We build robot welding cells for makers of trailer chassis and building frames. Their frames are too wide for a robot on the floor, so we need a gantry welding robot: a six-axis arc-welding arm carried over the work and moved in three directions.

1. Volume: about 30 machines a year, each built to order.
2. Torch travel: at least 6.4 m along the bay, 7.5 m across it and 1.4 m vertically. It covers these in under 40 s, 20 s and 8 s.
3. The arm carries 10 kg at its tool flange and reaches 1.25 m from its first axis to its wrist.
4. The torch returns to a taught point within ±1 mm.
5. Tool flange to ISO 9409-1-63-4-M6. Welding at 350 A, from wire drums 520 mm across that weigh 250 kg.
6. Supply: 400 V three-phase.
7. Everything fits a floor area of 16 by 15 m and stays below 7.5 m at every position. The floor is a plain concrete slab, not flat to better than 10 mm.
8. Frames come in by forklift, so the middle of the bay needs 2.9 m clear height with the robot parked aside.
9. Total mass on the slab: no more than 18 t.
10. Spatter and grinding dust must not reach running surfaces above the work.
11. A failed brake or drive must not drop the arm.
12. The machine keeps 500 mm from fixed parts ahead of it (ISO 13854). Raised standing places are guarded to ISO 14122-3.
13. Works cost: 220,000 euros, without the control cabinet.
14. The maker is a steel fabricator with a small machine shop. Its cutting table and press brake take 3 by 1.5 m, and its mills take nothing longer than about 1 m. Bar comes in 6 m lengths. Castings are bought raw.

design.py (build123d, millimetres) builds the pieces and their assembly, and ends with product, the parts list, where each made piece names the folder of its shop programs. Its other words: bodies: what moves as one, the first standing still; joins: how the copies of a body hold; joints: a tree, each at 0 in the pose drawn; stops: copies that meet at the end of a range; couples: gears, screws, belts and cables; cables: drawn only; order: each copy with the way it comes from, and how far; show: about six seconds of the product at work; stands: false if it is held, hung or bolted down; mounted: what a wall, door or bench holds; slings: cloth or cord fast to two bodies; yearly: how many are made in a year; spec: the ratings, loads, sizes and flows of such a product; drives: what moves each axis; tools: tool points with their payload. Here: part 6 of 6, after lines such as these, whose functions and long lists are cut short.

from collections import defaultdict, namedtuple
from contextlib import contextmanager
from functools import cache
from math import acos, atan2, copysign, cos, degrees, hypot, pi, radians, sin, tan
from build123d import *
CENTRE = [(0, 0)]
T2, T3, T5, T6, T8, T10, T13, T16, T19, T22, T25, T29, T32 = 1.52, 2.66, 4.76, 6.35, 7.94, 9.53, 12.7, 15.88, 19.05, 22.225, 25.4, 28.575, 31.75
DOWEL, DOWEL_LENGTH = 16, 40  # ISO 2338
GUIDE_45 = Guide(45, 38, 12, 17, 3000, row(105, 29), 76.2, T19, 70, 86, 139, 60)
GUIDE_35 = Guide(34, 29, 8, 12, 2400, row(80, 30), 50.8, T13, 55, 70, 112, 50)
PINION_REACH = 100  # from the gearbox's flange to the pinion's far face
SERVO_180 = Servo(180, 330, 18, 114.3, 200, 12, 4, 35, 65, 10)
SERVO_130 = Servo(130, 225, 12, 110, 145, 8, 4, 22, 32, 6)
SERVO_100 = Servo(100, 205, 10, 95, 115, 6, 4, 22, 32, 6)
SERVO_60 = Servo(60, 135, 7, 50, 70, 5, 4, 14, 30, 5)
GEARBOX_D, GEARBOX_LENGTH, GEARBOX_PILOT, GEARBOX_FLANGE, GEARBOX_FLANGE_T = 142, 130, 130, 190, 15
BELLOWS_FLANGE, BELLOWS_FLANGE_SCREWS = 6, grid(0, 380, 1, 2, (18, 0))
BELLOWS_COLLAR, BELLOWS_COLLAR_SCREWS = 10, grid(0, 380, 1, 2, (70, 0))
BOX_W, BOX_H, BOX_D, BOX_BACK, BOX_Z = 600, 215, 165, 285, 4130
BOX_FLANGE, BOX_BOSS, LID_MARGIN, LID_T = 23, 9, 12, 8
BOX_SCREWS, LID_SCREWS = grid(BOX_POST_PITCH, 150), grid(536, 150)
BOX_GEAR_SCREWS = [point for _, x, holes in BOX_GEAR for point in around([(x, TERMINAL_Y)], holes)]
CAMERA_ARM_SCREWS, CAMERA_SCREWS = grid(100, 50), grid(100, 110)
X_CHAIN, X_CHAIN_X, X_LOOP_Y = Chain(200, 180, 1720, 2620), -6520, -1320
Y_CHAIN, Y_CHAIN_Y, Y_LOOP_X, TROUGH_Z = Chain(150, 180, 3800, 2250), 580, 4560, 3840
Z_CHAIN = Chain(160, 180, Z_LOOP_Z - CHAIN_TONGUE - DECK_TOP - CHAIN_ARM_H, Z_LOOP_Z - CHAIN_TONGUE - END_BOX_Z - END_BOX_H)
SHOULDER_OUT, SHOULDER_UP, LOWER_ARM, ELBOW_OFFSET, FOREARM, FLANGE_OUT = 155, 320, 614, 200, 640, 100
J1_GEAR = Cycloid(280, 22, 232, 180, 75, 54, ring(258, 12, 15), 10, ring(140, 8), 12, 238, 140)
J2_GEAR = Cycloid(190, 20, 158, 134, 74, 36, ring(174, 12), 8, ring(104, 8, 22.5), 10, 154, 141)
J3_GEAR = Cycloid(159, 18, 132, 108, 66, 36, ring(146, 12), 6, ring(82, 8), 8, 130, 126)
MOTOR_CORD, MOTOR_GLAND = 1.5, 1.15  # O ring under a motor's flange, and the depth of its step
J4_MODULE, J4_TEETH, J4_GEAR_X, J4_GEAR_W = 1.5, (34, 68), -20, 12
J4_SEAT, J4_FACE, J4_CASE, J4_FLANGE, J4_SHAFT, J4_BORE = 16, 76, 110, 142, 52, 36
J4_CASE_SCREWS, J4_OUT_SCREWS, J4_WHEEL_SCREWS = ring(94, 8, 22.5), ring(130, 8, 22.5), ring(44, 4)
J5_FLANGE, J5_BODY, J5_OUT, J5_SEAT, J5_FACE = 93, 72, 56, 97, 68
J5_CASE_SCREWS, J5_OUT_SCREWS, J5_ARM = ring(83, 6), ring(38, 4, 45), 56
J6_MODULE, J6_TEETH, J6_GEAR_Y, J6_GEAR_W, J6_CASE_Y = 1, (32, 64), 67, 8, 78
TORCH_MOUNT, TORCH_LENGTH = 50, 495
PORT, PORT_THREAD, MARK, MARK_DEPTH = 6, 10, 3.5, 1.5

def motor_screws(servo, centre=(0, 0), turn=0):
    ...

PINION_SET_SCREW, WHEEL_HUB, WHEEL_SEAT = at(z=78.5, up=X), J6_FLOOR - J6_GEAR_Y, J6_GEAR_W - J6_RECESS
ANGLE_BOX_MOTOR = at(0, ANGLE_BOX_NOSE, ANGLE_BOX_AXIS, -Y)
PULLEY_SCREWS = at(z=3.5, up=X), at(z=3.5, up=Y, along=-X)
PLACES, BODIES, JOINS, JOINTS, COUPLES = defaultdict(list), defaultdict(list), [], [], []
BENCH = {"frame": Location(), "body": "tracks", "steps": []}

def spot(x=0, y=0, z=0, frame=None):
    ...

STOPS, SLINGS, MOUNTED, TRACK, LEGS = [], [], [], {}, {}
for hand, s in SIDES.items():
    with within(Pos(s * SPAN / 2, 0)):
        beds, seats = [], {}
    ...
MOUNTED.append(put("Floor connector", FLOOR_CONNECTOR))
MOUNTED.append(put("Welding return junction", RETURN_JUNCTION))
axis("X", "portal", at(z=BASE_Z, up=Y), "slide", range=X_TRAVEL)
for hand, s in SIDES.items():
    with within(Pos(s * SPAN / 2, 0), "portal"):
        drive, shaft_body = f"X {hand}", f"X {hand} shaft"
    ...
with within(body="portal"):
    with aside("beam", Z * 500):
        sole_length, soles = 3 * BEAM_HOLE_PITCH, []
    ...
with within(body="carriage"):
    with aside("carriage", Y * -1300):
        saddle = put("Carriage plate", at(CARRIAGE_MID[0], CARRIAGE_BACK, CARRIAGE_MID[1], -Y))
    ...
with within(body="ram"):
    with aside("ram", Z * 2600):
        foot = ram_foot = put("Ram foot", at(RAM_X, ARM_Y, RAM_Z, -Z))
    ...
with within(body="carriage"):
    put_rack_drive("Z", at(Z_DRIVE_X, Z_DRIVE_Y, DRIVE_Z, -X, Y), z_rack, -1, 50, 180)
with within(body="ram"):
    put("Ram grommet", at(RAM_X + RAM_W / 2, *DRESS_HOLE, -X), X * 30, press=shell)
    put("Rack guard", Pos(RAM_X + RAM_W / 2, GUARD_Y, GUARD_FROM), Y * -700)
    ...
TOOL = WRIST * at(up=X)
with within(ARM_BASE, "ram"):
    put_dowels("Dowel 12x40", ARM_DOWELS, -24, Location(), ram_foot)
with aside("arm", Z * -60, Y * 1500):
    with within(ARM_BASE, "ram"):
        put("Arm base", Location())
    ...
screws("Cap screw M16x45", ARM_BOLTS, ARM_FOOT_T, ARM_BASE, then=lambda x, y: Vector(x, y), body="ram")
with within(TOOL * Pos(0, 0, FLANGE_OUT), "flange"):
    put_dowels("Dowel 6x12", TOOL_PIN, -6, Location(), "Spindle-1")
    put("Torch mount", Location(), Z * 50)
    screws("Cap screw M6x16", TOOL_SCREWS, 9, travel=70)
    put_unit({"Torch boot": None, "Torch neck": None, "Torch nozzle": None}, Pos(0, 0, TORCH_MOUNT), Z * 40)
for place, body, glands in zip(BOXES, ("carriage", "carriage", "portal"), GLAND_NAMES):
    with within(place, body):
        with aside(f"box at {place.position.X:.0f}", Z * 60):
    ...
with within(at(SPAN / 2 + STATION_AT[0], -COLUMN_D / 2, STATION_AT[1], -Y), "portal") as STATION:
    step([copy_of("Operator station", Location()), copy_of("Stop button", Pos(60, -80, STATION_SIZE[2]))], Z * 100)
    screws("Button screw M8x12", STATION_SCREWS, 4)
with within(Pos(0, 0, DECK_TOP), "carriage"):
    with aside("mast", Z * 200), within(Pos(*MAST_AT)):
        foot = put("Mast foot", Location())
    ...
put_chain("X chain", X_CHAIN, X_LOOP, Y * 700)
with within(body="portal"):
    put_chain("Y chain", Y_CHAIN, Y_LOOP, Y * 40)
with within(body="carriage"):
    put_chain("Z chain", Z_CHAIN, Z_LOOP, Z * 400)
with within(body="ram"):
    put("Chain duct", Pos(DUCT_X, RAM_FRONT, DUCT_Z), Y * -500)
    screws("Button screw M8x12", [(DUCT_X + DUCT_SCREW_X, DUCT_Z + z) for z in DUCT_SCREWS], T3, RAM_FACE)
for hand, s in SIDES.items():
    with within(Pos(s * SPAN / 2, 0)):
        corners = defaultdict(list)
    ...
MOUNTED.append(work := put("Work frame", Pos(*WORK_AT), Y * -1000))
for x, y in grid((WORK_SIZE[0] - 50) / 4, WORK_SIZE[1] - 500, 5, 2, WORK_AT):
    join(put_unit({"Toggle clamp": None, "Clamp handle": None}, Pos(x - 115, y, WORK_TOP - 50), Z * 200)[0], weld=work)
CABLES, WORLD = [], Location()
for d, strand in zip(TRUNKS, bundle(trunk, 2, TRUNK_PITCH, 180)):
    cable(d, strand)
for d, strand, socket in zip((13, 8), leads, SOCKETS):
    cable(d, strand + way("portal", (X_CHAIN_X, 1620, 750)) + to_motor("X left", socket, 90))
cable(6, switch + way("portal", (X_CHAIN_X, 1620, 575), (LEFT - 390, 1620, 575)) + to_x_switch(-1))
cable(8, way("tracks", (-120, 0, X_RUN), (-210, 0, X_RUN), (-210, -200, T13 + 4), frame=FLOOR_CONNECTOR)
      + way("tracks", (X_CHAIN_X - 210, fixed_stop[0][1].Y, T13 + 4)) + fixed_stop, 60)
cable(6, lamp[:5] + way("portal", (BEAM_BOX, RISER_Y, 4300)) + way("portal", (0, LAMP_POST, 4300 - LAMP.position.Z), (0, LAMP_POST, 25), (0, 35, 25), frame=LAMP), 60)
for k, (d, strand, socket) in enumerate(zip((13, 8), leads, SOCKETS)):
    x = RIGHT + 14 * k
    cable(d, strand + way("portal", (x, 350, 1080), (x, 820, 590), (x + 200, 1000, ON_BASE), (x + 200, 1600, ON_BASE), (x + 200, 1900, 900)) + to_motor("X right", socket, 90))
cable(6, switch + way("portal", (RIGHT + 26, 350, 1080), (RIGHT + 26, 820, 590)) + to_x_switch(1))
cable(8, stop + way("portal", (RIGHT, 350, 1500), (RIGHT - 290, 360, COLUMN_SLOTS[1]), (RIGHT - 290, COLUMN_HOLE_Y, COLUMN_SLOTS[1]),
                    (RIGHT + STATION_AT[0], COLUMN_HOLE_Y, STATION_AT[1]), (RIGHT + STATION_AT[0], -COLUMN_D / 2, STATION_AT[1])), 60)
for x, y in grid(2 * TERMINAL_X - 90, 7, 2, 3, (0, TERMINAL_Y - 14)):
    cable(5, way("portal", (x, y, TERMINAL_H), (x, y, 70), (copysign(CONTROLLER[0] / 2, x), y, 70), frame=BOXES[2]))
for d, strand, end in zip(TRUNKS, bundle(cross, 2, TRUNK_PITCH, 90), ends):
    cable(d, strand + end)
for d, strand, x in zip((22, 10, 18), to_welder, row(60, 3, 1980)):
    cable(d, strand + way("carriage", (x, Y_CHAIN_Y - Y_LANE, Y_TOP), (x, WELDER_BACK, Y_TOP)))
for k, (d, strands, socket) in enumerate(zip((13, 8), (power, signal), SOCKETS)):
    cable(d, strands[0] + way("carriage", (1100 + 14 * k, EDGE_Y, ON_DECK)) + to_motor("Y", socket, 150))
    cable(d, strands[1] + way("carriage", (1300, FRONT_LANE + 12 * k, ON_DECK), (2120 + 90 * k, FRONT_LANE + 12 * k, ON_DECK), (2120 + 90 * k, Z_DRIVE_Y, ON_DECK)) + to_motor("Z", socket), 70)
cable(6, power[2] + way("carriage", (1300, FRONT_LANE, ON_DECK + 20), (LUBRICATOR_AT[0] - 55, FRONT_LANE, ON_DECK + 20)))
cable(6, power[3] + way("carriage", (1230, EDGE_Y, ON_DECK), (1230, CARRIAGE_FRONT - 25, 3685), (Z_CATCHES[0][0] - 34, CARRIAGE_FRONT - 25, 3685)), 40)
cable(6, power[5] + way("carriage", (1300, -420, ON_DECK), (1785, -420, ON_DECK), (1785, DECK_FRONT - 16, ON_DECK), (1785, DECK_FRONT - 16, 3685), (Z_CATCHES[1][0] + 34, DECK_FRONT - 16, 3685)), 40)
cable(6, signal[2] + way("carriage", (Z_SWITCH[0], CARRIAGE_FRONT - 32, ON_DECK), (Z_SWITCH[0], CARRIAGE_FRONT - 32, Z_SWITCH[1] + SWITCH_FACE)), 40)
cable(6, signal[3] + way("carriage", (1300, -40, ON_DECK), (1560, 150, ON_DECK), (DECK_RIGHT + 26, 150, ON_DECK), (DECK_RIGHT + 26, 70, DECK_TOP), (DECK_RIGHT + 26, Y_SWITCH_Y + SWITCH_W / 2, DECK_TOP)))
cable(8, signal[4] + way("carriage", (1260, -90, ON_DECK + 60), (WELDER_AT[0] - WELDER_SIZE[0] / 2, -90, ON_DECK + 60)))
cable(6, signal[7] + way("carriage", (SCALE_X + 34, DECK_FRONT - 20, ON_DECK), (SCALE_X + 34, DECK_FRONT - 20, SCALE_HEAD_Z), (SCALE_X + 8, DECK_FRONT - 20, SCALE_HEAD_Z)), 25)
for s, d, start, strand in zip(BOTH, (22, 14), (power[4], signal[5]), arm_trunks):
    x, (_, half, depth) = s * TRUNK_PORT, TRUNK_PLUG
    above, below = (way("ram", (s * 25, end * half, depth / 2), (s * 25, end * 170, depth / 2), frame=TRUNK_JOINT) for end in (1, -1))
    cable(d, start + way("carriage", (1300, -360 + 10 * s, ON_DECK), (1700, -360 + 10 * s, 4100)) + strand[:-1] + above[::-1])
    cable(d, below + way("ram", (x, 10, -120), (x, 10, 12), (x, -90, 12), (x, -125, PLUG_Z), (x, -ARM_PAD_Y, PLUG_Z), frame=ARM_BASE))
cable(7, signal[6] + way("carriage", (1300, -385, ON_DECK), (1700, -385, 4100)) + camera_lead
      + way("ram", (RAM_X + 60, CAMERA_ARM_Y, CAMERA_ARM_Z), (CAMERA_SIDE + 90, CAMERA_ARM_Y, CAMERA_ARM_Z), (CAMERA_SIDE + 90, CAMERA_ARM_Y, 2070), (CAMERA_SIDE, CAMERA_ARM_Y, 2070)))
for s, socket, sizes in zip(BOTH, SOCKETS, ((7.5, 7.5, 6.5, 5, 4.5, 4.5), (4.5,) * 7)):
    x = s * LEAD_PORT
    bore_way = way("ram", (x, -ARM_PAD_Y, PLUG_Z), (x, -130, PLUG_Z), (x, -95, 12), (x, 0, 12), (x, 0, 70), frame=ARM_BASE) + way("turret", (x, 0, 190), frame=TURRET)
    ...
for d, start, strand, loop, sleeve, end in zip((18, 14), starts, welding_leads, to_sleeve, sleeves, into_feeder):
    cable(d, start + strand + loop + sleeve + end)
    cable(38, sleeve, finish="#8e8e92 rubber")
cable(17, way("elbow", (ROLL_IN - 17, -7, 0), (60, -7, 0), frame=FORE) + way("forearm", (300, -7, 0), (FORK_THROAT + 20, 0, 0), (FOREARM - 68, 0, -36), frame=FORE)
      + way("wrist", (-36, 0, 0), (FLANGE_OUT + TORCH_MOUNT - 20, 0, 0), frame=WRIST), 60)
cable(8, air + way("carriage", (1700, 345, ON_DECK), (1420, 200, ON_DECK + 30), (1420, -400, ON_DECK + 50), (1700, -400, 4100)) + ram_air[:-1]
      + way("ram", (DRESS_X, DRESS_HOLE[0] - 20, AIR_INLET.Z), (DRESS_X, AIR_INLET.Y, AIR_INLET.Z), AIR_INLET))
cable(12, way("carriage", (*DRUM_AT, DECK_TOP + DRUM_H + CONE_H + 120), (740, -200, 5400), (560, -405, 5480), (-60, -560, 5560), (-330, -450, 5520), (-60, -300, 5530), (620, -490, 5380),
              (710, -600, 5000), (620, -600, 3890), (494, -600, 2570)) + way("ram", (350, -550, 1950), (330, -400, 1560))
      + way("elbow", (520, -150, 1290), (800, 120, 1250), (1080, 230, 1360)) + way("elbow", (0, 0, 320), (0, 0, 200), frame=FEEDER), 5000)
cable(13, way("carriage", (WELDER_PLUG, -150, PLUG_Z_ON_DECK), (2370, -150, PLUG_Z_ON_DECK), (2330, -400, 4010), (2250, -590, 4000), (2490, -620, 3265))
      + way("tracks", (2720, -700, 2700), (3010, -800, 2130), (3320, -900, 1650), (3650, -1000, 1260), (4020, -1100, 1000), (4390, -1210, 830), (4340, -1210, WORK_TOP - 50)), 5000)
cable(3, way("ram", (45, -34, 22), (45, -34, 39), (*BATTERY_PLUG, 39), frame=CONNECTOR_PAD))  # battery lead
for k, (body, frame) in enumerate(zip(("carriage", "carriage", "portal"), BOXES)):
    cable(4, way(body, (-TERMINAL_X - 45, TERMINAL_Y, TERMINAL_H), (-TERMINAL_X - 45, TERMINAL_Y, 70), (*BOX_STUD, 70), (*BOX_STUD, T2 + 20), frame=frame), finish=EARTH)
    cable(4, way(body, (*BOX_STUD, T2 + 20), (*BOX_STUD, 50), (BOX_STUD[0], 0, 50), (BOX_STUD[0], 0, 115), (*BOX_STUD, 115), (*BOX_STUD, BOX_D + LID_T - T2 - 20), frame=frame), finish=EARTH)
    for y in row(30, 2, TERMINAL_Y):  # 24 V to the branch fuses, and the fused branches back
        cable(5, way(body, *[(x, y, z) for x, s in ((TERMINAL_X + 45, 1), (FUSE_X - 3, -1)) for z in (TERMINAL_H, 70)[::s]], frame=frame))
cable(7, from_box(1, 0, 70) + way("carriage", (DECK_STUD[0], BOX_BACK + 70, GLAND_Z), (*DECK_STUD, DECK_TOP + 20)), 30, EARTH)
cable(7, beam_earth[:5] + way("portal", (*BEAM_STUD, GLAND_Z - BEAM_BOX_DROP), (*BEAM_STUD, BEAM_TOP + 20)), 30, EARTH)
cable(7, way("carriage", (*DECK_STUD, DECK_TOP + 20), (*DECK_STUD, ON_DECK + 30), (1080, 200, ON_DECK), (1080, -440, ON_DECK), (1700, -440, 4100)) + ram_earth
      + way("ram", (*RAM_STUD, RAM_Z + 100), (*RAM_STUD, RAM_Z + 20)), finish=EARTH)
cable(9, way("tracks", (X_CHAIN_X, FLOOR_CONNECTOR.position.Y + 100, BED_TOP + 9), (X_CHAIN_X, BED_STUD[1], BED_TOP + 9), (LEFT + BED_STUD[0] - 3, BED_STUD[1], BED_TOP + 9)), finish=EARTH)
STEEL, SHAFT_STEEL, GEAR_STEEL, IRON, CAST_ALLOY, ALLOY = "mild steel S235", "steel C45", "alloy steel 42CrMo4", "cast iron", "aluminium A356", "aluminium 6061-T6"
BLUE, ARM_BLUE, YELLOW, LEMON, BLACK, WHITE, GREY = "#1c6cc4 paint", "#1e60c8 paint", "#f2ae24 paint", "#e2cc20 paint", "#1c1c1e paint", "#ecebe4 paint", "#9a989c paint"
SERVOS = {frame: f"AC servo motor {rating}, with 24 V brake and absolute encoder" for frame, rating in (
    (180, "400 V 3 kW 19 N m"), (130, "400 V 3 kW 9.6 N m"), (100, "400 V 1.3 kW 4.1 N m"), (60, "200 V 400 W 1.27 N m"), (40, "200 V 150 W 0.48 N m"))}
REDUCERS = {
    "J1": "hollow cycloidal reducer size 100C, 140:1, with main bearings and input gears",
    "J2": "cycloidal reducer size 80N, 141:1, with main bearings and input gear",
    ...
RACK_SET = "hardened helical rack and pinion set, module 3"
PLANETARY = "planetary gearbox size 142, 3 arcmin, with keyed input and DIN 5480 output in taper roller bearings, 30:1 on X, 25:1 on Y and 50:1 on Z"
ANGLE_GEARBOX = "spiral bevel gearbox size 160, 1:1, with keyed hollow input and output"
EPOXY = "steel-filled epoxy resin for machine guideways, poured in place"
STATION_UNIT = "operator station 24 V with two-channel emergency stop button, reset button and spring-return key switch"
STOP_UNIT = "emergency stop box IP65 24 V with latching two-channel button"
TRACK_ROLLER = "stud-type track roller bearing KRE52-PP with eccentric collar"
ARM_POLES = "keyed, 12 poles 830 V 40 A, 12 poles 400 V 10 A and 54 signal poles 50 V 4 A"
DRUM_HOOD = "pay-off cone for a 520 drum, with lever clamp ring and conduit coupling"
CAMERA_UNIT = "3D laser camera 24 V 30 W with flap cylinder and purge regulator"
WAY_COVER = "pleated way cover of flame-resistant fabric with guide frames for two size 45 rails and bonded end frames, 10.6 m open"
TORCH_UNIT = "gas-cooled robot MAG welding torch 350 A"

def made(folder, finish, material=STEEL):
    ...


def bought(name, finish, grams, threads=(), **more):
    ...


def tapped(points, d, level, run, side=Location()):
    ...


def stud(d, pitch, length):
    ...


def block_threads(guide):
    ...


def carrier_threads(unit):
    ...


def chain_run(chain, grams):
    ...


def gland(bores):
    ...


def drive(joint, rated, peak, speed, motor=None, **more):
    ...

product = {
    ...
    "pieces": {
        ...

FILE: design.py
        "Deck": made("deck", BLACK),
        "Roller lug": made("roller_lug", BLACK),
        "Drum cleat": made("drum_cleat", BLACK),
        "Outrigger": made("outrigger", BLACK),
        "Box post": made("box_post", YELLOW),
        "Long box post": made("long_box_post", YELLOW),
        "Mast foot": made("mast_foot", YELLOW),
        "Mast socket": made("mast_socket", YELLOW),
        "Mast collar": made("mast_collar", YELLOW),
        "Mast": made("mast", YELLOW),
        "Chain arm": made("chain_arm", YELLOW),
        "Chain arm cap": made("chain_arm_cap", YELLOW),
        "Ram shell": made("ram_shell", BLUE),
        "Upper ram shell": made("upper_ram_shell", BLUE),
        "Ram back": made("ram_back", BLUE),
        "Upper ram back": made("upper_ram_back", BLUE),
        "Ram foot": made("ram_foot", BLUE),
        "Ram cap": made("ram_cap", BLUE),
        "Ram rail seat": made("ram_rail_seat", BLUE),
        "Lug pad": made("lug_pad", BLUE),
        "Ram lug": made("ram_lug", BLACK),
        "Rack guard": made("rack_guard", YELLOW),
        "Chain duct": made("chain_duct", YELLOW),
        "End box wrap": made("end_box_wrap", YELLOW),
        "End box top": made("end_box_top", YELLOW),
        "End box side": made("end_box_side", YELLOW),
        "End box flange": made("end_box_flange", YELLOW),
        "Camera arm": made("camera_arm", BLUE),
        "Camera arm foot": made("camera_arm_foot", BLUE),
        "Camera plate": made("camera_plate", BLUE),
        "Stop box plate": made("stop_box_plate", YELLOW),
        "Tray side": made("tray_side", BLUE),
        "Tray rung": made("tray_rung", BLUE),
        "Tray foot": made("tray_foot", BLUE),
        "Tray tie": made("tray_tie", BLUE),
        "Arm base": made("arm_base", ARM_BLUE, IRON),
        "Turret": made("turret", ARM_BLUE, IRON),
        "Lower arm": made("lower_arm", ARM_BLUE, CAST_ALLOY),
        "Elbow": made("elbow", ARM_BLUE, CAST_ALLOY),
        "Forearm": made("forearm", ARM_BLUE, CAST_ALLOY),
        "Wrist": made("wrist", ARM_BLUE, CAST_ALLOY),
        "Shoulder cover": made("shoulder_cover", ARM_BLUE),
        "Elbow cover": made("elbow_cover", ARM_BLUE),
        "Shoulder pressure ring": made("shoulder_pressure_ring", "blackened steel", SHAFT_STEEL),
        "Elbow pressure ring": made("elbow_pressure_ring", "blackened steel", SHAFT_STEEL),
        "Gear cover": made("gear_cover", ARM_BLUE, ALLOY),
        "Wrist cover": made("wrist_cover", ARM_BLUE, ALLOY),
        "Bearing retainer": made("bearing_retainer", "blackened steel"),
        "Spindle retainer": made("spindle_retainer", "blackened steel"),
        "Motor plate": made("motor_plate", "blackened steel"),
        "Belt cover": made("belt_cover", ARM_BLUE, "PA12"),
        "Connector box": made("connector_box", ARM_BLUE, "PA12"),
        "J4 pinion": made("j4_pinion", "blackened steel", GEAR_STEEL),
        "J4 wheel": made("j4_wheel", "blackened steel", GEAR_STEEL),
        "J6 pinion": made("j6_pinion", "blackened steel", GEAR_STEEL),
        "J6 wheel": made("j6_wheel", "blackened steel", GEAR_STEEL),
        "Trunnion": made("trunnion", "blackened steel", SHAFT_STEEL),
        "Wrist nose": made("wrist_nose", "zinc steel", SHAFT_STEEL),
        "Spindle": made("spindle", "blackened steel", SHAFT_STEEL),
        "Spindle nut": made("spindle_nut", "blackened steel", SHAFT_STEEL),
        "Battery board": made("battery_board", "green plastic", "FR4"),
        "Rail 45": bought("profile guide rail HGR45", "steel", 31200),
        "End rail": bought("profile guide rail HGR45, 570 long", "steel", 5900),
        "Guide block 45": bought("linear guide block HGH45CA with wipers", "steel", 2730, block_threads(GUIDE_45)),
        "Rail 35": bought("profile guide rail HGR35", "steel", 15100),
        "Guide block 35": bought("linear guide block HGH35CA with wipers", "steel", 1450, block_threads(GUIDE_35)),
        "Fall catch": bought("spring-applied rail clamp size 35, 24 V release, 10 kN", "steel", 2600, block_threads(GUIDE_35)),
        "Rail 45 bedding": bought(EPOXY, "#3c3c3e plastic", 2200),
        "Rail 35 bedding": bought(EPOXY, "#3c3c3e plastic", 1100),
        "Block bedding 45": bought(EPOXY, "#3c3c3e plastic", 48),
        "Block bedding 35": bought(EPOXY, "#3c3c3e plastic", 29),
        "Grout": bought("non-shrink machine grout, poured in place", "#77746e paint", 140000),
        "Rack": bought(RACK_SET, "blackened steel", 11500),
        "Pinion": bought(RACK_SET, "blackened steel", 830),
        "End washer": bought("hardened shaft end washer 13 x 45 x 6", "blackened steel", 68),
        "Key": bought("parallel key DIN 6885 B 2 x 2 x 8", "steel", 0.3),
        "Servo 180 stator": bought(SERVOS[180], BLACK, 13000),
        "Servo 180 rotor": bought(SERVOS[180], "steel", 6000, tapped(CENTRE, 5, SERVO_180.reach, -12)),
        "Servo 180 brake": bought(SERVOS[180], BLACK, 4000),
        "Servo 180 encoder": bought(SERVOS[180], BLACK, 600),
        "Servo 130 stator": bought(SERVOS[130], BLACK, 7200),
        "Servo 130 rotor": bought(SERVOS[130], "steel", 2800, tapped(CENTRE, 5, SERVO_130.reach, -12)),
        "Servo 130 brake": bought(SERVOS[130], BLACK, 2000),
        "Servo 130 encoder": bought(SERVOS[130], BLACK, 400),
        "Servo 100 stator": bought(SERVOS[100], BLACK, 3400),
        "Servo 100 rotor": bought(SERVOS[100], "steel", 1500, tapped(CENTRE, 5, SERVO_100.reach, -12)),
        "Servo 100 brake": bought(SERVOS[100], BLACK, 1100),
        "Servo 100 encoder": bought(SERVOS[100], BLACK, 300),
        "Servo 60 stator": bought(SERVOS[60], BLACK, 900),
        "Servo 60 rotor": bought(SERVOS[60], "steel", 350, tapped(CENTRE, 5, SERVO_60.reach, -12)),
        "Servo 60 brake": bought(SERVOS[60], BLACK, 400),
        "Servo 60 encoder": bought(SERVOS[60], BLACK, 100),
        "Servo 40 stator": bought(SERVOS[40], BLACK, 400),
        "Servo 40 rotor": bought(SERVOS[40], "steel", 130),
        "Servo 40 brake": bought(SERVOS[40], BLACK, 200),
        "Servo 40 encoder": bought(SERVOS[40], BLACK, 50),
        "Gearbox case": bought(PLANETARY, BLACK, 9500, tapped(motor_screws(SERVO_130), 8, -GEARBOX_LENGTH, 18)),
        "Gearbox output": bought(PLANETARY, "steel", 4900, tapped(CENTRE, 12, PINION_REACH - 1, -24)),
        "Gearbox input": bought(PLANETARY, "steel", 450),
        "Angle gearbox case": bought(ANGLE_GEARBOX, BLACK, 24000, tapped(motor_screws(SERVO_180), 12, 0, 22, ANGLE_BOX_MOTOR)),
        "Angle gearbox output": bought(ANGLE_GEARBOX, "steel", 8800),
        "Angle gearbox input": bought(ANGLE_GEARBOX, "steel", 3300),
        "Line shaft": bought("backlash-free line shaft 60 N m with two bellows couplings and keyed 22 mm ends", "aluminium", 1700),
        "J1 reducer case": bought(REDUCERS["J1"], ARM_BLUE, 10500),
        "J1 reducer carrier": bought(REDUCERS["J1"], "steel", 9000, carrier_threads(J1_GEAR)),
        "J1 input gear": bought(REDUCERS["J1"], "steel", 115),
        "J1 oil seal": bought(REDUCERS["J1"], "black rubber", 45, material="rubber NBR"),
        "J1 O ring": {"bought": f"ORING {J1_GEAR.o_ring}x2"},
        "J2 reducer case": bought(REDUCERS["J2"], ARM_BLUE, 4200),
        "J2 reducer carrier": bought(REDUCERS["J2"], "steel", 5000, carrier_threads(J2_GEAR)),
        "J2 input gear": bought(REDUCERS["J2"], "steel", 115),
        "J2 oil seal": bought(REDUCERS["J2"], "black rubber", 45, material="rubber NBR"),
        "J2 O ring": {"bought": f"ORING {J2_GEAR.o_ring}x2"},
        "J3 reducer case": bought(REDUCERS["J3"], ARM_BLUE, 2900),
        "J3 reducer carrier": bought(REDUCERS["J3"], "steel", 3300, carrier_threads(J3_GEAR)),
        "J3 input gear": bought(REDUCERS["J3"], "steel", 115),
        "J3 oil seal": bought(REDUCERS["J3"], "black rubber", 45, material="rubber NBR"),
        "J3 O ring": {"bought": f"ORING {J3_GEAR.o_ring}x2"},
        "J1 centre gear": bought(REDUCERS["J1"], "steel", 1800),
        "J1 tube seal": bought(REDUCERS["J1"], "black rubber", 15, material="rubber NBR"),
        "J4 circular spline": bought(REDUCERS["J4"], "steel", 1300, tapped(J4_CASE_SCREWS, 6, J4_SEAT, 12)),
        "J4 flexspline": bought(REDUCERS["J4"], "steel", 2000),
        "J4 wave generator": bought(REDUCERS["J4"], "steel", 800, tapped(J4_WHEEL_SCREWS, 3, J4_GEAR_X + 9, 9)),
        "J5 circular spline": bought(REDUCERS["J5"], "steel", 560),
        "J5 flexspline": bought(REDUCERS["J5"], "steel", 320, tapped(J5_OUT_SCREWS, 6, J5_FACE, 11)),
        "J5 wave generator": bought(REDUCERS["J5"], "steel", 150),
        "Hypoid ring": bought(REDUCERS["J6"], "steel", 190),
        "Hypoid pinion": bought(REDUCERS["J6"], "steel", 25, tapped(CENTRE, 3, J6_GEAR_Y + WHEEL_SEAT - 0.3, -7)),
        "Pulley": bought("toothed pulley HTD 5M, 24 teeth, bore 8", "aluminium", 40, [hole for side in PULLEY_SCREWS for hole in tapped(CENTRE, 4, 11, -7, side)]),
        "Belt": bought("toothed belt HTD 615-5M-9", "black rubber", 22, material="rubber CR"),
        "Bearing double row inner ring": bought("double-row angular contact ball bearing 30/8-2RS, 8 x 22 x 11", "steel", 7),
        "Bearing 71812 inner ring": bought("angular contact ball bearing 71812, paired back to back, 60 x 78 x 10", "steel", 35),
        "Bearing double row outer ring": bought("double-row angular contact ball bearing 30/8-2RS, 8 x 22 x 11", "steel", 14),
        "Bearing 71812 outer ring": bought("angular contact ball bearing 71812, paired back to back, 60 x 78 x 10", "steel", 70),
        "Wheel washer": bought("hardened washer 3.2 x 12 x 1", "steel", 0.8),
        "Crown pin": {"bought": "ISO2338 3x6"},
        "Crown shim": bought("ground shim ring 58 x 65, 0.3 to 0.7 in steps of 0.02", "steel", 2.6),
        "Bearing spacer": bought("ground spacer 8 x 12 x 6", "steel", 3),
        "Grease plug": bought("hexagon socket sealing plug M6 x 6 with precoated thread", "zinc steel", 1.1, stud(PORT, 1, 6)),
        "Tube seal": bought("lip seal 35 x 42 x 4", "black rubber", 4, material="rubber NBR"),
        "Servo 130 O ring": {"bought": f"ORING {SERVO_130.pilot}x{MOTOR_CORD}"},
        "Servo 100 O ring": {"bought": f"ORING {SERVO_100.pilot}x{MOTOR_CORD}"},
        "Blanking plug": bought("blind grommet 110", "#1c6cc4 rubber", 60, material="rubber EPDM"),
        "Spindle liner": bought("flanged polymer bush 45 x 50 x 50", "black plastic", 28),
        "Centring ring": bought("ground steel ring 40 x 50 x 8, bore H7 once pressed in", "steel", 44),
        "Earth stud": bought("earth weld stud M6 x 20 with two nuts", "zinc steel", 11, material=STEEL),
        "Ram grommet": gland("18, 14 and 8"),
        "Bearing 608 inner ring": {"bought": "BEARING 608"},
        "Bearing 608 outer ring": {"bought": "BEARING 608"},
        "Bearing 61808 inner ring": bought("thin-section ball bearing 61808-2RS, 40 x 52 x 7", "steel", 12),
        "Bearing 61808 outer ring": bought("thin-section ball bearing 61808-2RS, 40 x 52 x 7", "steel", 24),
        "Bearing 61814 inner ring": bought("thin-section ball bearing 61814-2RS, 70 x 90 x 10", "steel", 45),
        "Bearing 61814 outer ring": bought("thin-section ball bearing 61814-2RS, 70 x 90 x 10", "steel", 90),
        "Spindle seal": bought("lip seal 65 x 72 x 4", "black rubber", 8, material="rubber NBR"),
        "Spindle tail seal": bought("lip seal 55 x 63 x 4", "black rubber", 7, material="rubber NBR"),
        "Track buffer": bought("polyurethane buffer 80 x 80 with M12 stud", "black plastic", 400, stud(12, 1.75, 20)),
        "Buffer": bought("polyurethane buffer 50 x 40 with M10 stud", "black plastic", 110, stud(10, 1.5, 20)),
        "Limit switch": bought("inductive safety switch 24 V, 8 mm range, flush, two channels, turnable head", "grey plastic", 130),
        "Left bellows": bought(WAY_COVER, "#232326 plastic", 14000, material="fabric"),
        "Right bellows": bought(WAY_COVER, "#232326 plastic", 14000, material="fabric"),
        "Bellows flange": bought(WAY_COVER, BLACK, 710, tapped(BELLOWS_FLANGE_SCREWS, 6, 0, BELLOWS_FLANGE)),
        "Bellows collar": bought(WAY_COVER, BLACK, 1600, tapped(BELLOWS_COLLAR_SCREWS, 6, 0, BELLOWS_COLLAR)),
        "X chain fixed run": chain_run(X_CHAIN, 5000),
        "X chain moving run": chain_run(X_CHAIN, 9000),
        "Y chain fixed run": chain_run(Y_CHAIN, 12000),
        "Y chain moving run": chain_run(Y_CHAIN, 8000),
        "Z chain fixed run": chain_run(Z_CHAIN, 5000),
        "Z chain moving run": chain_run(Z_CHAIN, 5000),
        "Anchor": bought("chemical floor anchor M20 with nut and washer", "zinc steel", 220),
        "Plug block": bought(f"modular bulkhead connector, {ARM_POLES}", "grey plastic", 160),
        "Wire drum": bought("fibre drum of 1.2 mm welding wire, 250 kg", "#d2a078 paint", 250000),
        "Drum hood": bought(DRUM_HOOD, "#8d8a88 plastic", 1600),
        "Welding source": bought("MAG welding power source 400 V 31 kVA 500 A", "#2c2e32 paint", 62000),
        "Lubricator": bought("central grease pump 24 V 20 W", BLACK, 3200),
        "Terminal strip": bought("three-level terminal strip on DIN rail, 60 ways with earth, 690 V 24 A", "grey plastic", 260),
        "Junction box": bought("steel terminal enclosure IP65, 600 x 215 x 165", WHITE, 5200, tapped(LID_SCREWS, 6, BOX_D, -11) + tapped(BOX_GEAR_SCREWS, 4, BOX_BOSS, T2 - BOX_BOSS), material=STEEL),
        "Box lid": bought("steel enclosure cover with foamed-on gasket, IP65", WHITE, 1500, material=STEEL),
        "Blind gland": gland("none"),
        "Signal gland": gland("14, 3 x 8, 7 and 3 x 6"),
        "Signal trunk gland": gland("20"),
        "Earth gland": gland("7"),
        "Power gland": gland("22, 2 x 13 and 3 x 6"),
        "Power trunk gland": gland("28"),
        "Carriage gland": gland("20 and 28"),
        "Column gland": gland("13, 2 x 8, 7 and 2 x 6"),
        "Supply gland": gland("28 and 20"),
        "Fuse block": bought("eight fuse terminals on DIN rail, 24 V, 0.5 to 4 A", "grey plastic", 140),
        "Safety controller": bought("safety controller 24 V 8 W, PL e category 4, with test pulses, monitored reset, feedback inputs, speed monitor and four two-channel outputs", "yellow plastic", 650),
        "Stop box": bought(STOP_UNIT, "yellow plastic", 180),
        "Stop box button": bought(STOP_UNIT, "red plastic", 70),
        "Status lamp": bought("LED warning lamp 24 V 3 W, IP65, with M12 stud", "orange plastic", 300, stud(12, 1.75, 9)),
        "Scale tape": bought("self-adhesive magnetic scale tape 10 x 1.4, 5 mm poles", "steel", 120),
        "Scale head": bought("two-channel magnetic scale sensor 24 V, sin/cos, to 10 m/s, on its bracket", "aluminium", 140),
        "Grease distributor": bought("progressive grease distributor", "steel", 1400),
        "Welding return junction": bought("insulated welding return connector 500 A, EN 60974-12, for 95 mm2", "black plastic", 1200),
        "Trunk socket": bought(f"hooded modular connector pair, {ARM_POLES}", "grey paint", 450),
        "Trunk plug": bought(f"hooded modular connector pair, {ARM_POLES}", "grey paint", 420),
        "Track roller stud": bought(TRACK_ROLLER, "steel", 250, [{"male": True, "d": 20, "pitch": 1.5, "from": [0, 0, -18], "to": [0, 0, -41]}]),
        "Track roller ring": bought(TRACK_ROLLER, "steel", 240),
        "Roller nut": bought("thin nut ISO 8675 M20 x 1.5", "zinc steel", 35, [{"male": False, "d": 20, "pitch": 1.5, "from": [0, 0, 0], "to": [0, 0, 10]}]),
        "Drum clamp ring": bought(DRUM_HOOD, "zinc steel", 640),
        "Tube plug": bought("ribbed tube plug 7/8 inch", "#e2cc20 plastic", 3),
        "Floor connector": bought("mains inlet and power supply connector box with keyed sockets, 400 V 80 A, and gas and air couplings", "grey paint", 4500),
        "Operator station": bought(STATION_UNIT, WHITE, 3000),
        "Stop button": bought(STATION_UNIT, "red plastic", 70),
        "Camera": bought(CAMERA_UNIT, WHITE, 4200, tapped(CAMERA_SCREWS, 6, 0, -12)),
        "Camera lens": bought(CAMERA_UNIT, BLACK, 150),
        "Flap cylinder": bought(CAMERA_UNIT, BLACK, 300),
        "Air regulator": bought(CAMERA_UNIT, "aluminium", 350),
        "Wire feeder": bought("insulated four-roll wire feeder 42 V 100 W with gas valve", BLACK, 3800),
        "Torch mount": bought("insulating torch mount ISO 9409-1-63-4-M6 with crash switch 24 V, and endless rotary coupling for current, gas and switch", "aluminium", 1100, [{"male": False, "d": 30, "pitch": 1.5, "from": [0, 0, TORCH_MOUNT], "to": [0, 0, TORCH_MOUNT - 24]}]),
        "Torch boot": bought(TORCH_UNIT, "black plastic", 300, stud(30, 1.5, 20)),
        "Torch neck": bought(TORCH_UNIT, WHITE, 800),
        "Torch nozzle": bought(TORCH_UNIT, "copper", 70),
        "Harness clip": bought("conduit clip 48", "black plastic", 15),
        "Work frame": bought("steel frame to be welded, on trestles", "#5a4e4c paint", 180000, material=STEEL, prop=True),
        "Toggle clamp": bought("toggle clamp on its riser", "steel", 3000, material=STEEL, prop=True),
        "Clamp handle": bought("toggle clamp on its riser", "red plastic", 150, prop=True),
        "J6 shaft": bought("hardened and ground shaft 8 j5 x 60 with two set screw flats", "steel", 23),
        "Dowel": {"bought": f"ISO2338 {DOWEL}x{DOWEL_LENGTH}"},
        "Dowel 4x12": {"bought": "ISO2338 4x12"},
        "Dowel 5x16": {"bought": "ISO2338 5x16"},
        "Dowel 6x12": {"bought": "ISO2338 6x12"},
        "Dowel 12x40": {"bought": "ISO2338 12x40"},
        "Bolt M12x25": {"bought": "ISO4017 M12x25"},
        "Bolt M16x50": {"bought": "ISO4017 M16x50"},
        "Bolt M20x40": {"bought": "ISO4017 M20x40"},
        "Bolt M24x50": {"bought": "ISO4017 M24x50"},
        "Bolt M24x60": {"bought": "ISO4017 M24x60"},
        "Washer 24": {"bought": "ISO7089 M24"},
        "Button screw M3x6": {"bought": "ISO7380 M3x6"},
        "Button screw M5x10": {"bought": "ISO7380 M5x10"},
        "Button screw M6x10": {"bought": "ISO7380 M6x10"},
        "Button screw M6x12": {"bought": "ISO7380 M6x12"},
        "Button screw M6x16": {"bought": "ISO7380 M6x16"},
        "Button screw M6x20": {"bought": "ISO7380 M6x20"},
        "Button screw M8x12": {"bought": "ISO7380 M8x12"},
        "Button screw M8x16": {"bought": "ISO7380 M8x16"},
        "Cap screw M3x16": {"bought": "ISO4762 M3x16"},
        "Cap screw M4x8": {"bought": "ISO4762 M4x8"},
        "Cap screw M4x10": {"bought": "ISO4762 M4x10"},
        "Cap screw M4x12": {"bought": "ISO4762 M4x12"},
        "Cap screw M4x14": {"bought": "ISO4762 M4x14"},
        "Cap screw M4x20": {"bought": "ISO4762 M4x20"},
        "Cap screw M4x25": {"bought": "ISO4762 M4x25"},
        "Cap screw M5x10": {"bought": "ISO4762 M5x10"},
        "Cap screw M5x16": {"bought": "ISO4762 M5x16"},
        "Cap screw M5x20": {"bought": "ISO4762 M5x20"},
        "Cap screw M5x30": {"bought": "ISO4762 M5x30"},
        "Cap screw M6x16": {"bought": "ISO4762 M6x16"},
        "Cap screw M6x20": {"bought": "ISO4762 M6x20"},
        "Cap screw M6x25": {"bought": "ISO4762 M6x25"},
        "Cap screw M6x30": {"bought": "ISO4762 M6x30"},
        "Cap screw M8x16": {"bought": "ISO4762 M8x16"},
        "Cap screw M8x25": {"bought": "ISO4762 M8x25"},
        "Cap screw M8x30": {"bought": "ISO4762 M8x30"},
        "Cap screw M8x35": {"bought": "ISO4762 M8x35"},
        "Cap screw M8x45": {"bought": "ISO4762 M8x45"},
        "Cap screw M10x35": {"bought": "ISO4762 M10x35"},
        "Cap screw M10x40": {"bought": "ISO4762 M10x40"},
        "Cap screw M12x25": {"bought": "ISO4762 M12x25"},
        "Cap screw M12x35": {"bought": "ISO4762 M12x35"},
        "Cap screw M12x40": {"bought": "ISO4762 M12x40"},
        "Cap screw M12x45": {"bought": "ISO4762 M12x45"},
        "Cap screw M12x50": {"bought": "ISO4762 M12x50"},
        "Cap screw M12x80": {"bought": "ISO4762 M12x80"},
        "Cap screw M16x45": {"bought": "ISO4762 M16x45"},
        "Set screw M3x3": {"bought": "ISO4026 M3x3"},
        "Set screw M4x6": {"bought": "ISO4026 M4x6"},
        "Set screw M4x8": {"bought": "ISO4026 M4x8"},
        "Tapping screw 2.9x9.5": {"bought": "TAPPING 2.9x9.5"},
    },

    "bodies": BODIES,
    "joins": JOINS,
    "joints": sorted(JOINTS, key=lambda joint: (" " in joint["name"], joint["type"] == "hinge", joint["name"])),
    "stops": STOPS,
    "couples": COUPLES,
    "slings": SLINGS,
    # The amplifiers limit X and Z to what racks and bearings bear; the arm's motors run up to 5,750 of their 6,000 rpm
    "drives": [
        drive("X", 8000, 13000, 200, "X left"),
        drive("X", 8000, 13000, 200, "X right"),
        drive("Y", 5800, 14000, 480),
        drive("Z", 11700, 16000, 240),
        drive("J1", 980, 2450, 200),
        drive("J2", 784, 1960, 175),
        drive("J3", 400, 1000, 190),
        drive("J4", 50, 100, 430),
        drive("J5", 26, 70, 430),
        drive("J6", 15, 30, 630, **{"with": "J5"}),
    ],
    "tools": [{"on": "Spindle-1", "at": spot(0, 0, FLANGE_OUT, TOOL), "payload_kg": 10}],  # rated at the tool flange
    # The control cabinet is left out; everything starts at the floor connector. In the cabinet lie the main switch, a 63 A fuse for the welding source,
    #   a 50 A fuse for the amplifiers and a 20 A fuse for 24 V. A floor duct takes the welding return from its junction to the trestles, and earth to the right track
    # Rails: 400 V three-phase 45 A to the welding source (22 mm); DC links of 560 V 60 A for seven amplifiers and 280 V 6 A for the three of the wrist;
    #   24 V 20 A on 4 mm2 cores to the three fuse blocks; 42 V 5 A from the welding source for the feeder; 3.6 V for the encoders' turn counters.
    # 24 V branches: safety controller with the fall catches 4 A; camera 2 A; grease pump 2 A; station, lamp, scale and switches 0.5 A each. Each brake output has its own 2 A fuse.
    # X left, X right, Y, Z: amplifiers 7 to 10 (17 A peak) with brake outputs, by a 13 mm power and brake cable and an 8 mm encoder cable each;
    #   all but X left by way of the 28 mm power trunk and the 20 mm signal trunk, whose screened pairs have terminals of their own.
    # J1, J2 (17 A peak), J3 (10 A), J4 (8 A), J5, J6 (5 A): amplifiers 1 to 6 with brake outputs, by the 22 mm and 14 mm arm trunks and the trunk plug to the plug block,
    #   and from there a power and brake lead, with earth, and an encoder lead each. The battery board in the connector box keeps the encoders' turns.
    #   Poles: J1 to J3 take the 12 of 830 V, J4 to J6 the 12 of 400 V; brakes (12), encoders (36) and crash switch (4) take 52 of the 54 for signals.
    # Safety controller, in the beam box. Inputs, each on two pulsed channels: two stop buttons (8 mm), the cell's fence and pendant, four
    #   overtravel switches (6 mm), the crash switch (4.5 mm to the feeder, and on in the torch cable), and the ram's scale (6 mm).
    #   Outputs, each on two channels of its own with suppressors: drive contactors (read back by mirror contacts), safe torque off, arc enable, fall catches (6 mm).
    #   Every stop latches until its cause is gone and the station's reset button is pressed and let go. The lamp (6 mm) shows that the drives are on.
    #   While the station's key is held, overtravel and crash switch are muted, and the axes jog at 20 mm/s.
    #   If the ram sinks faster than 300 mm/s, or moves with the drives off, the catches close: it stands within 70 mm.
    # Zeroing: X left, X right, Y and Z take the edge of a dog, with the key held, which also squares the portal; J1 to J6 are set to their marks.
    #   Both find the motor's turn, and the encoder's recorded angle gives the rest.
    # Grease pump: a digital output (6 mm); its 4 mm lines to distributor, blocks and pinions are left out
    # Camera: Ethernet with 24 V (7 mm), and 6 bar of air (8 mm). Welding source: field bus (8 mm) and gas (10 mm); from it the 14 mm feeder and gas lead.
    # Welding circuit, 350 A: 18 mm welding lead, feeder, 17 mm torch cable, torch, work, the 500 A junction, and the 18 mm return through the X and Y chains.
    "cables": CABLES,
    "order": BENCH["steps"],
    "show": [
        {"move": {"Z": 700, "X": -500, "Y": -1800, "J1": -70, "J2": 45, "J3": -35, "J5": -30}, "seconds": 1.6},
        {"move": {"Z": 0, "X": 0, "Y": -300, "J1": 0, "J2": 0, "J3": 0, "J5": 0}, "seconds": 1.4},
        {"move": {"Z": -50}, "seconds": 0.3},
        {"move": {"Y": 1400, "J6": 180}, "seconds": 2, "steady": True},
        {"move": {"Z": 900, "J4": 60, "J5": -40}, "seconds": 0.9},
        {"move": {"Z": 0, "Y": 0, "J4": 0, "J5": 0, "J6": 0}, "seconds": 1.2},
    ],
    "stands": False,
    "mounted": MOUNTED,  # the M10 floor anchors of post feet, floor connector and trestles are left out
    "spec": {"grams": 15_300_000, "volts": 400, "mates": [["Spindle-1", "PCD 63"]]},
}
